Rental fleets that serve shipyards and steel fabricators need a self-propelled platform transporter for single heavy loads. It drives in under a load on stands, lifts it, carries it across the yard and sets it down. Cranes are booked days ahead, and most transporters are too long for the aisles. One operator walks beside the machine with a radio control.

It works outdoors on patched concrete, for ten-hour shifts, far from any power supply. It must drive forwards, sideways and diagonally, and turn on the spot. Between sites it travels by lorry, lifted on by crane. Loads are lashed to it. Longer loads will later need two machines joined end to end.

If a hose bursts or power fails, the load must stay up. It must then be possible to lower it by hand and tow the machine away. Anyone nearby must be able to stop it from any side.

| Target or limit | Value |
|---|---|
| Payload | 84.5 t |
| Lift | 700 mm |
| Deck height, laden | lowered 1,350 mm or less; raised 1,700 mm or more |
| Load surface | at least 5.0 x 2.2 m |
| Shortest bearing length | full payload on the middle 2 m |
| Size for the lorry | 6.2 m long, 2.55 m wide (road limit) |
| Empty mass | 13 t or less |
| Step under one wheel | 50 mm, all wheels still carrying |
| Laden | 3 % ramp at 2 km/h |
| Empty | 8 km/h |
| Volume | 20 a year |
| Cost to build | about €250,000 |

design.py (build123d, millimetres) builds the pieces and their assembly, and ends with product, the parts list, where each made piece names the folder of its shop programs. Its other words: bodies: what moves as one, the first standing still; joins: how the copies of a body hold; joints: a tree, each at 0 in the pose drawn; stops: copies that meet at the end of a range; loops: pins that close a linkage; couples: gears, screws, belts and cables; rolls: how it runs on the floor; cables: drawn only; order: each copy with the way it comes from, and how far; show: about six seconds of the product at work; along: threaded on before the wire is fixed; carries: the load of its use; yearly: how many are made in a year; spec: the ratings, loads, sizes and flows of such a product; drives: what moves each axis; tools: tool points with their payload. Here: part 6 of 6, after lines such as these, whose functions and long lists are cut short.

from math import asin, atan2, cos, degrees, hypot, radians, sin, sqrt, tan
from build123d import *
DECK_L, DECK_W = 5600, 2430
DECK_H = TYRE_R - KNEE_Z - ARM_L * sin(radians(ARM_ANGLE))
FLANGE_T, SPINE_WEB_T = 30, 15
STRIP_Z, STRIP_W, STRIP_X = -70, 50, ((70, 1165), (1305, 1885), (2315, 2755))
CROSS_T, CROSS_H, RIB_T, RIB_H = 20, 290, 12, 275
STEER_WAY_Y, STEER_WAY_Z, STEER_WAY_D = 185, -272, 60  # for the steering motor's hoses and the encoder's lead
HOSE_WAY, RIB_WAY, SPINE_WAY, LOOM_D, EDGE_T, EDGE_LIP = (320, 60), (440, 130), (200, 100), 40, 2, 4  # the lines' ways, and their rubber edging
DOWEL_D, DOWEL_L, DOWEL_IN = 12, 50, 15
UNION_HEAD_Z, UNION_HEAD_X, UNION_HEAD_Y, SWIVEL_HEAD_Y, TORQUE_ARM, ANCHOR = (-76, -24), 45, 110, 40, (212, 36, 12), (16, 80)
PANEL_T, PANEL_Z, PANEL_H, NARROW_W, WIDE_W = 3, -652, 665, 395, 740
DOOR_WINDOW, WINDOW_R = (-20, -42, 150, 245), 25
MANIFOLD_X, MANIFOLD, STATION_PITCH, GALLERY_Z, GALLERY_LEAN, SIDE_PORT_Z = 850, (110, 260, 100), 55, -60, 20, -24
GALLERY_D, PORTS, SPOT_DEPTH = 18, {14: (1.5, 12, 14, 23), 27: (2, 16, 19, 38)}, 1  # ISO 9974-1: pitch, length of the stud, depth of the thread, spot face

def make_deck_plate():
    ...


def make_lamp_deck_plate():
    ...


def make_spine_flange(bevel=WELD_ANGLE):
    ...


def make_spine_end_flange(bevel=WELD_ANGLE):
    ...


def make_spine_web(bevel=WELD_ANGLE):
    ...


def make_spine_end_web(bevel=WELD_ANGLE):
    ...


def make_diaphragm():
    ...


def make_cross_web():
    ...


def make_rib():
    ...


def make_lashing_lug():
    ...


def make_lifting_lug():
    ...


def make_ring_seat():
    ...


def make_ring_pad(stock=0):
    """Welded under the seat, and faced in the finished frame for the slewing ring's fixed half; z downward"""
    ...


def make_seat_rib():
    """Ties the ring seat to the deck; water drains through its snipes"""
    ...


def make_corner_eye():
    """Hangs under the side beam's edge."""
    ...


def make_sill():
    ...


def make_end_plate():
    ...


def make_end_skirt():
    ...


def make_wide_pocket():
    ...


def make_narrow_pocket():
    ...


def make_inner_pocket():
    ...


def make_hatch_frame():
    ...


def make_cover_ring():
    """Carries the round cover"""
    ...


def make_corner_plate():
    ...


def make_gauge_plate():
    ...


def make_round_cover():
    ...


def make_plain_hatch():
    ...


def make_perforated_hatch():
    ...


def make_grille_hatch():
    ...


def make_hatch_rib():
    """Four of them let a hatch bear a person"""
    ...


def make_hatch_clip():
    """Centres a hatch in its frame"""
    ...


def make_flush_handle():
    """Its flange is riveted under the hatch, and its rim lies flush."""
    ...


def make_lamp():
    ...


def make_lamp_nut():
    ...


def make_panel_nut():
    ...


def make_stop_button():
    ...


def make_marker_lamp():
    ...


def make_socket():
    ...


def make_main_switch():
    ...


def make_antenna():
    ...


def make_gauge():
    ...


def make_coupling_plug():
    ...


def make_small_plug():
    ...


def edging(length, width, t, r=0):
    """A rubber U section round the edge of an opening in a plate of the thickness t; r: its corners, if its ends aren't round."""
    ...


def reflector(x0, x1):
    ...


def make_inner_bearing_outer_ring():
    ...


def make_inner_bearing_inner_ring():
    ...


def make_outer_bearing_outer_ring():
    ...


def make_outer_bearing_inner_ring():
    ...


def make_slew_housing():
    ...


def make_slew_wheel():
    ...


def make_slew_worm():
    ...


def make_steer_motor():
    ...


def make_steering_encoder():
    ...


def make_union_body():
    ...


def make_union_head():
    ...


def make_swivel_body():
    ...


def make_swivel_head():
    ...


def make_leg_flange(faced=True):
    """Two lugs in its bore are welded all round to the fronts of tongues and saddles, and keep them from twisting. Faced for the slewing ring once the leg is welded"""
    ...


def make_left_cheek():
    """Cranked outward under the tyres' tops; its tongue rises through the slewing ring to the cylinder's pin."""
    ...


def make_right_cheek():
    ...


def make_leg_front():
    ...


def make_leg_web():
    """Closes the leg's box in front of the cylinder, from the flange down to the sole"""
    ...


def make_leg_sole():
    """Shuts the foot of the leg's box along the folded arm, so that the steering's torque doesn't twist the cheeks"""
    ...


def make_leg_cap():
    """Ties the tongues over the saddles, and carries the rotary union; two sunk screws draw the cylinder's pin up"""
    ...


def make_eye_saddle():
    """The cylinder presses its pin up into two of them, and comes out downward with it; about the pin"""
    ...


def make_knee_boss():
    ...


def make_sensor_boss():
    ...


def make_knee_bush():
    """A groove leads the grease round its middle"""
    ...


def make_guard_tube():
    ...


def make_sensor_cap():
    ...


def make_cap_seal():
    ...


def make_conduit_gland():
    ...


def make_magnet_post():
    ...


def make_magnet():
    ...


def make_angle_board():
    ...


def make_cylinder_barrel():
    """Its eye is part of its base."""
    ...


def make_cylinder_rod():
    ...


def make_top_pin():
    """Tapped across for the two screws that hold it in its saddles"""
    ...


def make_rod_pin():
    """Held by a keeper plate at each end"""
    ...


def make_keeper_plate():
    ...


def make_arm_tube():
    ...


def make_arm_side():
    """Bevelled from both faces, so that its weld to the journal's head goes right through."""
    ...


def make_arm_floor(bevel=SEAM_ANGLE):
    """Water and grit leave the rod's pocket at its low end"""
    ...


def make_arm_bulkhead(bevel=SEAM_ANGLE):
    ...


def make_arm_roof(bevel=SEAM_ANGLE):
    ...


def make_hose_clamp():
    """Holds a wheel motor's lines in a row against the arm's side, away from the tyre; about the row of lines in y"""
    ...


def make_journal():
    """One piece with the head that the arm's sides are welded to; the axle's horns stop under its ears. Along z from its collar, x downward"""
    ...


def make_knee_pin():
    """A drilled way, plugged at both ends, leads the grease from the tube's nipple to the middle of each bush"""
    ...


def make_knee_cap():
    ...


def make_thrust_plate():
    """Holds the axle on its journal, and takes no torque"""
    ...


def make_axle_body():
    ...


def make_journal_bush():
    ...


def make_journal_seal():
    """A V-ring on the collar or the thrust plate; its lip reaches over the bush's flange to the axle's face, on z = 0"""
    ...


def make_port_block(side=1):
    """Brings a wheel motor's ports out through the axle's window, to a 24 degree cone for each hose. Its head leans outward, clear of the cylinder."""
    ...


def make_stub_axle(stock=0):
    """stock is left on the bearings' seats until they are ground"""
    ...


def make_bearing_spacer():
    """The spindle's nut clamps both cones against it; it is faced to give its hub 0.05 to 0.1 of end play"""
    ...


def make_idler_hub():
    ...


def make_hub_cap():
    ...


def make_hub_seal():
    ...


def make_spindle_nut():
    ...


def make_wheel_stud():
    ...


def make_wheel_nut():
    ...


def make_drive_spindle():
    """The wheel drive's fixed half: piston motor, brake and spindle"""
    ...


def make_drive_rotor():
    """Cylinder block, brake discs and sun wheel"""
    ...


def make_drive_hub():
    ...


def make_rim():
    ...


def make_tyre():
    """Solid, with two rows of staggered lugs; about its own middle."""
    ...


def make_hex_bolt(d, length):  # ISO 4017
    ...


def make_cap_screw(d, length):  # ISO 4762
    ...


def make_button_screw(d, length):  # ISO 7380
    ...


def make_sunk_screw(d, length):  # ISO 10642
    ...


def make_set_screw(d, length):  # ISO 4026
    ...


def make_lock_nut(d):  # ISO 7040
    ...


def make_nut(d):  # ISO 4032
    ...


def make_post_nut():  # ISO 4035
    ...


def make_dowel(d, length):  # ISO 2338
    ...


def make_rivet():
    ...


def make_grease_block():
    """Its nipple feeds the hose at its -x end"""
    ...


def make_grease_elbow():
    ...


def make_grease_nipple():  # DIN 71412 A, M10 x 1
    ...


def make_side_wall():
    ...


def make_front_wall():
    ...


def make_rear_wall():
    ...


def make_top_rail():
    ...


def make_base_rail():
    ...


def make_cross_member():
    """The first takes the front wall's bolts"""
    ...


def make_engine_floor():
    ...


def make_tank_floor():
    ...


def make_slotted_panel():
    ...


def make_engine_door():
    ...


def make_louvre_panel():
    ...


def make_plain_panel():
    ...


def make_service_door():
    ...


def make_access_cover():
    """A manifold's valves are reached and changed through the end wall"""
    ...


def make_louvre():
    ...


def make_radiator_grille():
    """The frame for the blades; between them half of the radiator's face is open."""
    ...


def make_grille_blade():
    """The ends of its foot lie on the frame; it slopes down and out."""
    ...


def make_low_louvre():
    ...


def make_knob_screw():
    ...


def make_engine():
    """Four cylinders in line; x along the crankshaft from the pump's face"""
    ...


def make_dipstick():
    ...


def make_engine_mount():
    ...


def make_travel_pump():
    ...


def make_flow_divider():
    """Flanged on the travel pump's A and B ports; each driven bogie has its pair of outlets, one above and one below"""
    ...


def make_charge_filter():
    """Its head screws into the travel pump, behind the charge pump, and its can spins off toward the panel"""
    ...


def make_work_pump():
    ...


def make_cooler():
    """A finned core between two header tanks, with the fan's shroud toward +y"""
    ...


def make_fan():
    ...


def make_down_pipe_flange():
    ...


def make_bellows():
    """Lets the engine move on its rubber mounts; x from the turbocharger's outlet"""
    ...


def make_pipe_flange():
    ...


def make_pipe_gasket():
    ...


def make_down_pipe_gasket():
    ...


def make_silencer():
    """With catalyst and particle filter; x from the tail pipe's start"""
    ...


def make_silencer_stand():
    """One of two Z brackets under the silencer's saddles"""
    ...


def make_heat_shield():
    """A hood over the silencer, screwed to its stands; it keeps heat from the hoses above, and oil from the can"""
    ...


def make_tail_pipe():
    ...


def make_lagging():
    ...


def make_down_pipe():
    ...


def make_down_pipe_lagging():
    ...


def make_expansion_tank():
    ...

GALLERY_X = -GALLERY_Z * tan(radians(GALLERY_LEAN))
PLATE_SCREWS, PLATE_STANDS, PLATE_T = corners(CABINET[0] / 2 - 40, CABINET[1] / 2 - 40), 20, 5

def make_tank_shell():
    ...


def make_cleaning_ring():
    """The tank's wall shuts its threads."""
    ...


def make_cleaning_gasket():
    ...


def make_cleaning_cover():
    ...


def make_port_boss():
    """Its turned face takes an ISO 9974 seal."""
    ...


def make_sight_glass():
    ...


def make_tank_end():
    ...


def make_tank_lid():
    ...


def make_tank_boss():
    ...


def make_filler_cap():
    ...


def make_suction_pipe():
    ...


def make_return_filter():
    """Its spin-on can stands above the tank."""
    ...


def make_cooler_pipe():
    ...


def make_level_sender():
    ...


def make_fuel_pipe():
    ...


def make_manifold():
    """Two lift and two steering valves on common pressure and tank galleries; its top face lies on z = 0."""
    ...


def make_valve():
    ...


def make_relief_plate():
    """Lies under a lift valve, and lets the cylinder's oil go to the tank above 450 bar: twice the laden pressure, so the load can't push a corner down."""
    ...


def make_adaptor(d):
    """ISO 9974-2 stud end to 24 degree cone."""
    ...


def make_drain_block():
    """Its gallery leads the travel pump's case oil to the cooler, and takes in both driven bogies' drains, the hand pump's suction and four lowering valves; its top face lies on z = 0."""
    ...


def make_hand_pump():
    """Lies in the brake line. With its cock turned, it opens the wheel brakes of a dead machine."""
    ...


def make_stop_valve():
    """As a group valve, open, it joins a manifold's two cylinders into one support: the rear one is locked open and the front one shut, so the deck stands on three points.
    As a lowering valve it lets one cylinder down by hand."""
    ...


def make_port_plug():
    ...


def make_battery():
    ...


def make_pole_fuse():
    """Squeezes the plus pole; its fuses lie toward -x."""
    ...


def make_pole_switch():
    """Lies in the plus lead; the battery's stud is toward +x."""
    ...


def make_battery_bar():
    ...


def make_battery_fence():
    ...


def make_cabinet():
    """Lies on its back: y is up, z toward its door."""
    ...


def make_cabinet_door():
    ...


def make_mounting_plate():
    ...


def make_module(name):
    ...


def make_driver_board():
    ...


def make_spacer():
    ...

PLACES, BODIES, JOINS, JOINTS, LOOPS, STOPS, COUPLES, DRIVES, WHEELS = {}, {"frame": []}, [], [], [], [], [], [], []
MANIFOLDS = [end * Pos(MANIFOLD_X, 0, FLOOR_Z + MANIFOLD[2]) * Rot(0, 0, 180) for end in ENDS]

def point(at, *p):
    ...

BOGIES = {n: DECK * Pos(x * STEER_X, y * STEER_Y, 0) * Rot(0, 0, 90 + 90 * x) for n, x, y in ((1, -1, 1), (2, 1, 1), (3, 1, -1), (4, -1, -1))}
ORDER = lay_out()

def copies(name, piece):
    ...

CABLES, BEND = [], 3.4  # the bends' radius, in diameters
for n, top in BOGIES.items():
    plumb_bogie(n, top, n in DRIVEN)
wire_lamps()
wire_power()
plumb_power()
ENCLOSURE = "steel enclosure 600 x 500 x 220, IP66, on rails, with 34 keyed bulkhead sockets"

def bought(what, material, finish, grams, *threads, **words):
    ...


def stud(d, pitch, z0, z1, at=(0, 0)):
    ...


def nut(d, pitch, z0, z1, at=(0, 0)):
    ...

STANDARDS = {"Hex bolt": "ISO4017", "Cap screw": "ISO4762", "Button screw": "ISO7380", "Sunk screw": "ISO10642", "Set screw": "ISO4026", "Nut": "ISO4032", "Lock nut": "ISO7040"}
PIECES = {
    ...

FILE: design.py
    "Sight glass": bought("oil sight glass M27 x 2 with NBR seal", "brass", "brass", 60, stud(27, 2, -12, 0)),
    "Steering valve": bought("proportional 4/3 spool valve ISO 4401-03, 350 bar, 40 l/min, two coils 24 V 0.8 A", "cast iron", "#2a4f8f paint", 2200),
    "Lift valve": bought("proportional 3/3 seat valve ISO 4401-03, leak-free, 500 bar, 12 l/min, two coils 24 V 0.8 A", "cast iron", "#2a4f8f paint", 2200),
    "Relief plate": bought("sandwich relief valve ISO 4401-03, A to T, leak-free poppet, 500 bar, set to 450 bar", "steel C45", "zinc steel", 1100),
    **{name: bought(f"lockable {kind} valve DN 6, 500 bar, stud M14 x 1.5 ISO 9974-2 to 24 degree cone", "steel C45", "zinc steel", 280, stud(14, 1.5, -PORTS[14][1], 0))
       for name, kind in (("Group valve", "ball"), ("Lowering valve", "needle"))},
    **{f"Adaptor M{d}": bought(f"hydraulic adaptor M{d} x {pitch}, ISO 9974-2 with NBR face seal to 24 degree cone, {630 if d < 20 else 400} bar", "steel C45", "zinc steel", round(d * d / 4.7), stud(d, pitch, -length, 0))
       for d, (pitch, length, *_) in PORTS.items()},
    "Port plug": bought("port plug M27 x 2, ISO 9974-4 with NBR face seal, 400 bar", "steel C45", "zinc steel", 100, stud(27, 2, -PORTS[27][1], 0)),
    "Pole fuse": bought("battery pole clamp with a main stud, and fuses 150 A and 5 A", "PA6", "red plastic", 220),
    "Pole switch": bought("remote-controlled bistable battery switch 24 V 300 A, with hand knob and a fused output 125 A", "PA6", "green plastic", 750),
    "Battery": bought("starter battery 12 V 100 Ah", "PP", "black plastic", 24000),
    "Cabinet": bought(ENCLOSURE, "steel DC01", "#d4d7d6 paint", 13000, *[nut(8, 1.25, PLATE_STANDS, PLATE_STANDS - 16, at) for at in PLATE_SCREWS]),
    "Cabinet door": bought(ENCLOSURE, "steel DC01", "#d4d7d6 paint", 5000),
    "Vehicle controller": bought("mobile safety controller 24 V 20 W, CAN", "aluminium A380", "black paint", 1400),
    "Radio receiver": bought("radio remote receiver 24 V 5 W, CAN, two stop channels", "PA6-GF30", "#e07818 plastic", 600),
    "Safety relay": bought("two-channel safety relay 24 V with contactor 30 A", "PA6", "yellow plastic", 300),
    "Power module": bought("solid-state power module 24 V 100 A, CAN, 12 protected high-side outputs to 40 A", "aluminium A380", "black paint", 600),
    "Fuse box": bought("blade fuse box 24 V, 10 ways, 125 A", "PA6", "black plastic", 200),
    **{name: {"bought": f"{STANDARDS[name.rpartition(' ')[0]]} {name.rpartition(' ')[2]}"} for name in PLACES if name.rpartition(" ")[0] in STANDARDS},
}


def on_all(joint_name, value):
    return {f"{joint_name} {n}": value for n in BOGIES}


if __name__ == "__main__":
    assembly = Compound(children=[
        *copies("Spine flange", make_spine_flange()),  # Spine flange
        *copies("Spine end flange", make_spine_end_flange()),  # Spine end flange
        *copies("Spine web", make_spine_web()),  # Spine web
        *copies("Spine end web", make_spine_end_web()),  # Spine end web
        *copies("Diaphragm", make_diaphragm()),  # Diaphragm
        *copies("Deck plate", make_deck_plate()),  # Deck plate
        *copies("Lamp deck plate", make_lamp_deck_plate()),  # Lamp deck plate
        *copies("Hatch frame", make_hatch_frame()),  # Hatch frame
        *copies("Cover ring", make_cover_ring()),  # Cover ring
        *copies("Rib", make_rib()),  # Rib
        *copies("Lashing lug", make_lashing_lug()),  # Lashing lug
        *copies("Cross web", make_cross_web()),  # Cross web
        *copies("Ring seat", make_ring_seat()),  # Ring seat
        *copies("Ring pad", make_ring_pad()),  # Ring pad
        *copies("Seat rib", make_seat_rib()),  # Seat rib
        *copies("Corner eye", make_corner_eye()),  # Corner eye
        *copies("Lifting lug", make_lifting_lug()),  # Lifting lug
        *copies("Inner pocket", make_inner_pocket()),  # Inner pocket
        *copies("Wide pocket", make_wide_pocket()),  # Wide pocket
        *copies("Narrow pocket", make_narrow_pocket()),  # Narrow pocket
        *copies("Corner plate", make_corner_plate()),  # Corner plate
        *copies("Gauge plate", make_gauge_plate()),  # Gauge plate
        *copies("End plate", make_end_plate()),  # End plate
        *copies("End skirt", make_end_skirt()),  # End skirt
        *copies("Sill", make_sill()),  # Sill
        *copies("Rib edging", edging(*RIB_WAY, RIB_T)),  # Rib edging
        *copies("Spine edging", edging(*SPINE_WAY, SPINE_WEB_T)),  # Spine edging
        *copies("Web edging", edging(*HOSE_WAY, CROSS_T)),  # Web edging
        *copies("Loom grommet", edging(LOOM_D, LOOM_D, CROSS_T)),  # Loom grommet
        *copies("Hose grommet", edging(STEER_WAY_D, STEER_WAY_D, CROSS_T)),  # Hose grommet
        *copies("Red lamp", make_lamp()),  # Red lamp
        *copies("Lamp nut", make_lamp_nut()),  # Lamp nut
        *copies("Amber lamp", make_lamp()),  # Amber lamp
        *copies("White lamp", make_lamp()),  # White lamp
        *copies("Coupling plug", make_coupling_plug()),  # Coupling plug
        *copies("Small plug", make_small_plug()),  # Small plug
        *copies("Long reflector", reflector(*STRIP_X[0])),  # Long reflector
        *copies("Middle reflector", reflector(*STRIP_X[1])),  # Middle reflector
        *copies("Short reflector", reflector(*STRIP_X[2])),  # Short reflector
        *copies("Leg flange", make_leg_flange()),  # Leg flange
        *copies("Left cheek", make_left_cheek()),  # Left cheek
        *copies("Right cheek", make_right_cheek()),  # Right cheek
        *copies("Leg cap", make_leg_cap()),  # Leg cap
        *copies("Eye saddle", make_eye_saddle()),  # Eye saddle
        *copies("Leg web", make_leg_web()),  # Leg web
        *copies("Leg sole", make_leg_sole()),  # Leg sole
        *copies("Leg front", make_leg_front()),  # Leg front
        *copies("Guard tube", make_guard_tube()),  # Guard tube
        *copies("Knee boss", make_knee_boss()),  # Knee boss
        *copies("Sensor boss", make_sensor_boss()),  # Sensor boss
        *copies("Knee bush", make_knee_bush()),  # Knee bush
        *copies("Cylinder barrel", make_cylinder_barrel()),  # Cylinder barrel
        *copies("Cylinder rod", make_cylinder_rod()),  # Cylinder rod
        *copies("Top pin", make_top_pin()),  # Top pin
        *copies("Cap screw M16x70", make_cap_screw(16, 70)),  # Cap screw M16x70
        *copies("Arm tube", make_arm_tube()),  # Arm tube
        *copies("Arm side", make_arm_side()),  # Arm side
        *copies("Journal", make_journal()),  # Journal
        *copies("Arm floor", make_arm_floor()),  # Arm floor
        *copies("Arm bulkhead", make_arm_bulkhead()),  # Arm bulkhead
        *copies("Arm roof", make_arm_roof()),  # Arm roof
        *copies("Knee pin", make_knee_pin()),  # Knee pin
        *copies("Set screw M20x20", make_set_screw(20, 20)),  # Set screw M20x20
        *copies("Set screw M20x40", make_set_screw(20, 40)),  # Set screw M20x40
        *copies("Grease nipple", make_grease_nipple()),  # Grease nipple
        *copies("Knee cap", make_knee_cap()),  # Knee cap
        *copies("Sunk screw M10x25", make_sunk_screw(10, 25)),  # Sunk screw M10x25
        *copies("Rod pin", make_rod_pin()),  # Rod pin
        *copies("Keeper plate", make_keeper_plate()),  # Keeper plate
        *copies("Hose clamp", make_hose_clamp()),  # Hose clamp
        *copies("Hex bolt M8x70", make_hex_bolt(8, 70)),  # Hex bolt M8x70
        *copies("Hex bolt M10x20", make_hex_bolt(10, 20)),  # Hex bolt M10x20
        *copies("Magnet post", make_magnet_post()),  # Magnet post
        *copies("Magnet", make_magnet()),  # Magnet
        *copies("Post nut", make_post_nut()),  # Post nut
        *copies("Sensor cap", make_sensor_cap()),  # Sensor cap
        *copies("Angle board", make_angle_board()),  # Angle board
        *copies("Cap screw M3x6", make_cap_screw(3, 6)),  # Cap screw M3x6
        *copies("Cap seal", make_cap_seal()),  # Cap seal
        *copies("Conduit gland", make_conduit_gland()),  # Conduit gland
        *copies("Set screw M8x8", make_set_screw(8, 8)),  # Set screw M8x8
        *copies("Grease block", make_grease_block()),  # Grease block
        *copies("Axle body", make_axle_body()),  # Axle body
        *copies("Journal bush", make_journal_bush()),  # Journal bush
        *copies("Journal seal", make_journal_seal()),  # Journal seal
        *copies("Grease elbow", make_grease_elbow()),  # Grease elbow
        *copies("Thrust plate", make_thrust_plate()),  # Thrust plate
        *copies("Hex bolt M20x55", make_hex_bolt(20, 55)),  # Hex bolt M20x55
        *copies("Drive spindle", make_drive_spindle()),  # Drive spindle
        *copies("Drive rotor", make_drive_rotor()),  # Drive rotor
        *copies("Drive hub", make_drive_hub()),  # Drive hub
        *copies("Port block", make_port_block()),  # Port block
        *copies("Right port block", make_port_block(-1)),  # Right port block
        *copies("Cap screw M16x50", make_cap_screw(16, 50)),  # Cap screw M16x50
        *copies("Slew housing", make_slew_housing()),  # Slew housing
        *copies("Slew wheel", make_slew_wheel()),  # Slew wheel
        *copies("Slew worm", make_slew_worm()),  # Slew worm
        *copies("Steer motor", make_steer_motor()),  # Steer motor
        *copies("Steering encoder", make_steering_encoder()),  # Steering encoder
        *copies("Dowel", make_dowel(DOWEL_D, DOWEL_L)),  # Dowel
        *copies("Cap screw M20x70", make_cap_screw(20, 70)),  # Cap screw M20x70
        *copies("Hex bolt M20x70", make_hex_bolt(20, 70)),  # Hex bolt M20x70
        *copies("Anchor pin", make_dowel(*ANCHOR)),  # Anchor pin
        *copies("Union body", make_union_body()),  # Union body
        *copies("Union head", make_union_head()),  # Union head
        *copies("Swivel body", make_swivel_body()),  # Swivel body
        *copies("Swivel head", make_swivel_head()),  # Swivel head
        *copies("Cap screw M10x25", make_cap_screw(10, 25)),  # Cap screw M10x25
        *copies("Stub axle", make_stub_axle()),  # Stub axle
        *copies("Idler hub", make_idler_hub()),  # Idler hub
        *copies("Wheel stud", make_wheel_stud()),  # Wheel stud
        *copies("Inner bearing cup", make_inner_bearing_outer_ring()),  # Inner bearing cup
        *copies("Inner bearing cone", make_inner_bearing_inner_ring()),  # Inner bearing cone
        *copies("Bearing spacer", make_bearing_spacer()),  # Bearing spacer
        *copies("Hub seal", make_hub_seal()),  # Hub seal
        *copies("Outer bearing cup", make_outer_bearing_outer_ring()),  # Outer bearing cup
        *copies("Outer bearing cone", make_outer_bearing_inner_ring()),  # Outer bearing cone
        *copies("Spindle nut", make_spindle_nut()),  # Spindle nut
        *copies("Hub cap", make_hub_cap()),  # Hub cap
        *copies("Hub nipple", make_grease_nipple()),  # Hub nipple
        *copies("Marker lamp", make_marker_lamp()),  # Marker lamp
        *copies("Panel nut", make_panel_nut()),  # Panel nut
        *copies("Stop button", make_stop_button()),  # Stop button
        *copies("Socket", make_socket()),  # Socket
        *copies("Main switch", make_main_switch()),  # Main switch
        *copies("Antenna", make_antenna()),  # Antenna
        *copies("Gauge", make_gauge()),  # Gauge
        *copies("Base rail", make_base_rail()),  # Base rail
        *copies("Cross member", make_cross_member()),  # Cross member
        *copies("Tank floor", make_tank_floor()),  # Tank floor
        *copies("Engine floor", make_engine_floor()),  # Engine floor
        *copies("Side wall", make_side_wall()),  # Side wall
        *copies("Front wall", make_front_wall()),  # Front wall
        *copies("Rear wall", make_rear_wall()),  # Rear wall
        *copies("Access cover", make_access_cover()),  # Access cover
        *copies("Battery fence", make_battery_fence()),  # Battery fence
        *copies("Top rail", make_top_rail()),  # Top rail
        *copies("Louvre", make_louvre()),  # Louvre
        *copies("Radiator grille", make_radiator_grille()),  # Radiator grille
        *copies("Grille blade", make_grille_blade()),  # Grille blade
        *copies("Button screw M6x10", make_button_screw(6, 10)),  # Button screw M6x10
        *copies("Button screw M6x8", make_button_screw(6, 8)),  # Button screw M6x8
        *copies("Low louvre", make_low_louvre()),  # Low louvre

        *copies("Radiator", make_cooler()),  # Radiator
        *copies("Radiator fan", make_fan()),  # Radiator fan
        *copies("Hex bolt M8x16", make_hex_bolt(8, 16)),  # Hex bolt M8x16
        *copies("Oil cooler", make_cooler()),  # Oil cooler
        *copies("Oil cooler fan", make_fan()),  # Oil cooler fan
        *copies("Engine mount", make_engine_mount()),  # Engine mount
        *copies("Lock nut M16", make_lock_nut(16)),  # Lock nut M16
        *copies("Engine", make_engine()),  # Engine
        *copies("Dipstick", make_dipstick()),  # Dipstick
        *copies("Hex bolt M16x40", make_hex_bolt(16, 40)),  # Hex bolt M16x40
        *copies("Travel pump", make_travel_pump()),  # Travel pump
        *copies("Cap screw M16x45", make_cap_screw(16, 45)),  # Cap screw M16x45
        *copies("Flow divider", make_flow_divider()),  # Flow divider
        *copies("Cap screw M12x110", make_cap_screw(12, 110)),  # Cap screw M12x110
        *copies("Charge filter", make_charge_filter()),  # Charge filter
        *copies("Work pump", make_work_pump()),  # Work pump
        *copies("Cap screw M12x40", make_cap_screw(12, 40)),  # Cap screw M12x40
        *copies("Silencer stand", make_silencer_stand()),  # Silencer stand
        *copies("Silencer", make_silencer()),  # Silencer
        *copies("Heat shield", make_heat_shield()),  # Heat shield
        *copies("Down pipe", make_down_pipe()),  # Down pipe
        *copies("Bellows", make_bellows()),  # Bellows
        *copies("Down pipe flange", make_down_pipe_flange()),  # Down pipe flange
        *copies("Down pipe lagging", make_down_pipe_lagging()),  # Down pipe lagging
        *copies("Down pipe gasket", make_down_pipe_gasket()),  # Down pipe gasket
        *copies("Expansion tank", make_expansion_tank()),  # Expansion tank
        *copies("Hex bolt M8x20", make_hex_bolt(8, 20)),  # Hex bolt M8x20
        *copies("Nut M8", make_nut(8)),  # Nut M8
        *copies("Tail pipe", make_tail_pipe()),  # Tail pipe
        *copies("Pipe flange", make_pipe_flange()),  # Pipe flange
        *copies("Pipe gasket", make_pipe_gasket()),  # Pipe gasket
        *copies("Lagging", make_lagging()),  # Lagging
        *copies("Tank shell", make_tank_shell()),  # Tank shell
        *copies("Tank end", make_tank_end()),  # Tank end
        *copies("Tank lid", make_tank_lid()),  # Tank lid
        *copies("Tank boss", make_tank_boss()),  # Tank boss
        *copies("Port boss", make_port_boss()),  # Port boss
        *copies("Cleaning ring", make_cleaning_ring()),  # Cleaning ring
        *copies("Cleaning gasket", make_cleaning_gasket()),  # Cleaning gasket
        *copies("Cleaning cover", make_cleaning_cover()),  # Cleaning cover
        *copies("Sight glass", make_sight_glass()),  # Sight glass
        *copies("Filler cap", make_filler_cap()),  # Filler cap
        *copies("Suction pipe", make_suction_pipe()),  # Suction pipe
        *copies("Return filter", make_return_filter()),  # Return filter
        *copies("Cooler pipe", make_cooler_pipe()),  # Cooler pipe
        *copies("Level sender", make_level_sender()),  # Level sender
        *copies("Hex bolt M8x12", make_hex_bolt(8, 12)),  # Hex bolt M8x12
        *copies("Fuel pipe", make_fuel_pipe()),  # Fuel pipe
        *copies("Battery", make_battery()),  # Battery
        *copies("Battery bar", make_battery_bar()),  # Battery bar
        *copies("Hex bolt M8x30", make_hex_bolt(8, 30)),  # Hex bolt M8x30
        *copies("Pole fuse", make_pole_fuse()),  # Pole fuse
        *copies("Pole switch", make_pole_switch()),  # Pole switch
        *copies("Cabinet", make_cabinet()),  # Cabinet
        *copies("Mounting plate", make_mounting_plate()),  # Mounting plate
        *copies("Vehicle controller", make_module("Vehicle controller")),  # Vehicle controller
        *copies("Cap screw M5x10", make_cap_screw(5, 10)),  # Cap screw M5x10
        *copies("Radio receiver", make_module("Radio receiver")),  # Radio receiver
        *copies("Safety relay", make_module("Safety relay")),  # Safety relay
        *copies("Fuse box", make_module("Fuse box")),  # Fuse box
        *copies("Power module", make_module("Power module")),  # Power module
        *copies("Spacer", make_spacer()),  # Spacer
        *copies("Driver board", make_driver_board()),  # Driver board
        *copies("Cap screw M3x16", make_cap_screw(3, 16)),  # Cap screw M3x16
        *copies("Cabinet door", make_cabinet_door()),  # Cabinet door
        *copies("Manifold", make_manifold()),  # Manifold
        *copies("Adaptor M14", make_adaptor(14)),  # Adaptor M14
        *copies("Adaptor M27", make_adaptor(27)),  # Adaptor M27
        *copies("Port plug", make_port_plug()),  # Port plug
        *copies("Group valve", make_stop_valve()),  # Group valve
        *copies("Drain block", make_drain_block()),  # Drain block
        *copies("Lowering valve", make_stop_valve()),  # Lowering valve
        *copies("Cap screw M8x80", make_cap_screw(8, 80)),  # Cap screw M8x80
        *copies("Hand pump", make_hand_pump()),  # Hand pump
        *copies("Relief plate", make_relief_plate()),  # Relief plate
        *copies("Cap screw M8x110", make_cap_screw(8, 110)),  # Cap screw M8x110
        *copies("Steering valve", make_valve()),  # Steering valve
        *copies("Lift valve", make_valve()),  # Lift valve
        *copies("Cap screw M5x50", make_cap_screw(5, 50)),  # Cap screw M5x50
        *copies("Cap screw M5x90", make_cap_screw(5, 90)),  # Cap screw M5x90
        *copies("Slotted panel", make_slotted_panel()),  # Slotted panel
        *copies("Button screw M8x12", make_button_screw(8, 12)),  # Button screw M8x12
        *copies("Engine door", make_engine_door()),  # Engine door
        *copies("Window edging", edging(*DOOR_WINDOW[2:], PANEL_T, WINDOW_R)),  # Window edging
        *copies("Knob screw M8x16", make_knob_screw()),  # Knob screw M8x16
        *copies("Louvre panel", make_louvre_panel()),  # Louvre panel
        *copies("Button screw M6x12", make_button_screw(6, 12)),  # Button screw M6x12
        *copies("Lock nut M6", make_lock_nut(6)),  # Lock nut M6
        *copies("Plain panel", make_plain_panel()),  # Plain panel
        *copies("Service door", make_service_door()),  # Service door
        *copies("Rim", make_rim()),  # Rim
        *copies("Tyre", make_tyre()),  # Tyre
        *copies("Wheel nut", make_wheel_nut()),  # Wheel nut
        *copies("Round cover", make_round_cover()),  # Round cover
        *copies("Sunk screw M8x20", make_sunk_screw(8, 20)),  # Sunk screw M8x20
        *copies("Grille hatch", make_grille_hatch()),  # Grille hatch
        *copies("Hatch rib", make_hatch_rib()),  # Hatch rib
        *copies("Plain hatch", make_plain_hatch()),  # Plain hatch
        *copies("Hatch clip", make_hatch_clip()),  # Hatch clip
        *copies("Flush handle", make_flush_handle()),  # Flush handle
        *copies("Rivet", make_rivet()),  # Rivet
        *copies("Perforated hatch", make_perforated_hatch()),  # Perforated hatch
    ])

product = {
    "name": "Self-propelled heavy load transporter platform, two axle lines",
    "yearly": 20,
    "pieces": PIECES,
    "bodies": BODIES,
    "joins": JOINS,
    "joints": JOINTS,
    "loops": LOOPS,
    "stops": STOPS,
    "couples": COUPLES,
    "drives": DRIVES,
    "rolls": {"along": [1, 0, 0], "wheels": WHEELS},
    # 24 V: two 12 V 100 Ah batteries in series feed the pole switch in the plus lead, and behind it the starter on 70 mm2 and the fuse box through 125 A on 25 mm2.
    # On the battery's side of it lie the alternator (28 V, 100 A, fused 150 A), which so never loses its battery, and the main switch (fused 5 A) on the far post, which opens and shuts the pole switch and stops the engine.
    # From the fuse box: controller, receiver and sensors 5 A; the power module 75 A; the safety relay's contactor 30 A.
    # Switched by the power module, over CAN: radiator fan 35 A and oil cooler fan 17 A, by temperature and only while the engine runs; red, amber, white and marker lamps on a core each, 5 A; engine controller 15 A; the flow divider's bypass and the second speed, 5 A.
    # Switched by the contactor: the engine's run input; the controls of both pumps, 5 A; both driver boards. Each valve has a fuse, a high-side switch and a shunt, and each of its coils (0.8 A) a low-side switch.
    # The six stop buttons lie in series on the relay's two channels, with the receiver's stop. Open, the engine stops, the travel pump centres, the wheel brakes spring on and all valves shut.
    # Four two-channel steering encoders (24 V) and four knee angle boards (the controller's 5 V) report on CAN; four cylinder pressures, the wheels' speed pickups and the fuel level go to the controller's inputs.
    # From pressures and angles it finds the load's centre and the support triangle's edge, and stops lifting, steering and driving before the two come near each other or a wheel is overloaded.
    # Oil: the travel pump drives four wheel motors in a closed circuit; all its make-up oil passes the charge filter. The flow divider gives each driven bogie half the flow, and is bypassed in curves until a pickup sees slip.
    # A bogie's two motors share their half, as its pendulum loads both tyres alike. The work pump gives 130 l/min to both manifolds, each with two lift and two steering valves.
    # The rear cylinders share their oil through a cross line, so the deck stands on three points with all valves shut. Laden they hold 195 to 230 bar; each has a relief valve at 450 bar, and its hoses are rated for that.
    # With engine or supply dead, the lowering valves let the deck down, and the hand pump and the towing cock free the wheels.
    # Hoses and looms are drawn without their end fittings, hidden ties and pole clamps
    "cables": CABLES,
    "order": ORDER,  # screws and threads without a lock nut are set in thread locker
    "tools": [{"on": "Spine flange-1", "at": [0, 0, DECK_H], "payload_kg": 84500}],
    "carries": [{"on": ["Spine flange-1", "Spine end flange-1", "Spine end flange-2", "Deck plate-1", "Deck plate-2", "Lamp deck plate-1", "Lamp deck plate-2"], "newtons": 829000}],
    "show": [
        {"move": {"roll": -1200}, "seconds": 1.5},
        {"move": on_all("lift", 280), "seconds": 1.5},
        {"move": {"steer 1": -71, "steer 2": 71, "steer 3": -71, "steer 4": 71}, "seconds": 1},
        {"move": on_all("steer", 135), "seconds": 1.5},
        {"move": {**on_all("steer", 0), **on_all("lift", 0)}, "seconds": 1.5},
    ],
    "spec": {"size": [DECK_L, DECK_W, DECK_H], "grams": 11500000, "volts": 24,
             "flows": [{"of": "oil", "bar": bar, "in": point(MANIFOLDS[1], x, -MANIFOLD[1] / 2, GALLERY_Z), "out": point(MANIFOLDS[1], x, MANIFOLD[1] / 2, GALLERY_Z), "bore": 14}
                       for x, bar in ((GALLERY_X, 320), (-GALLERY_X, 10))]},
}
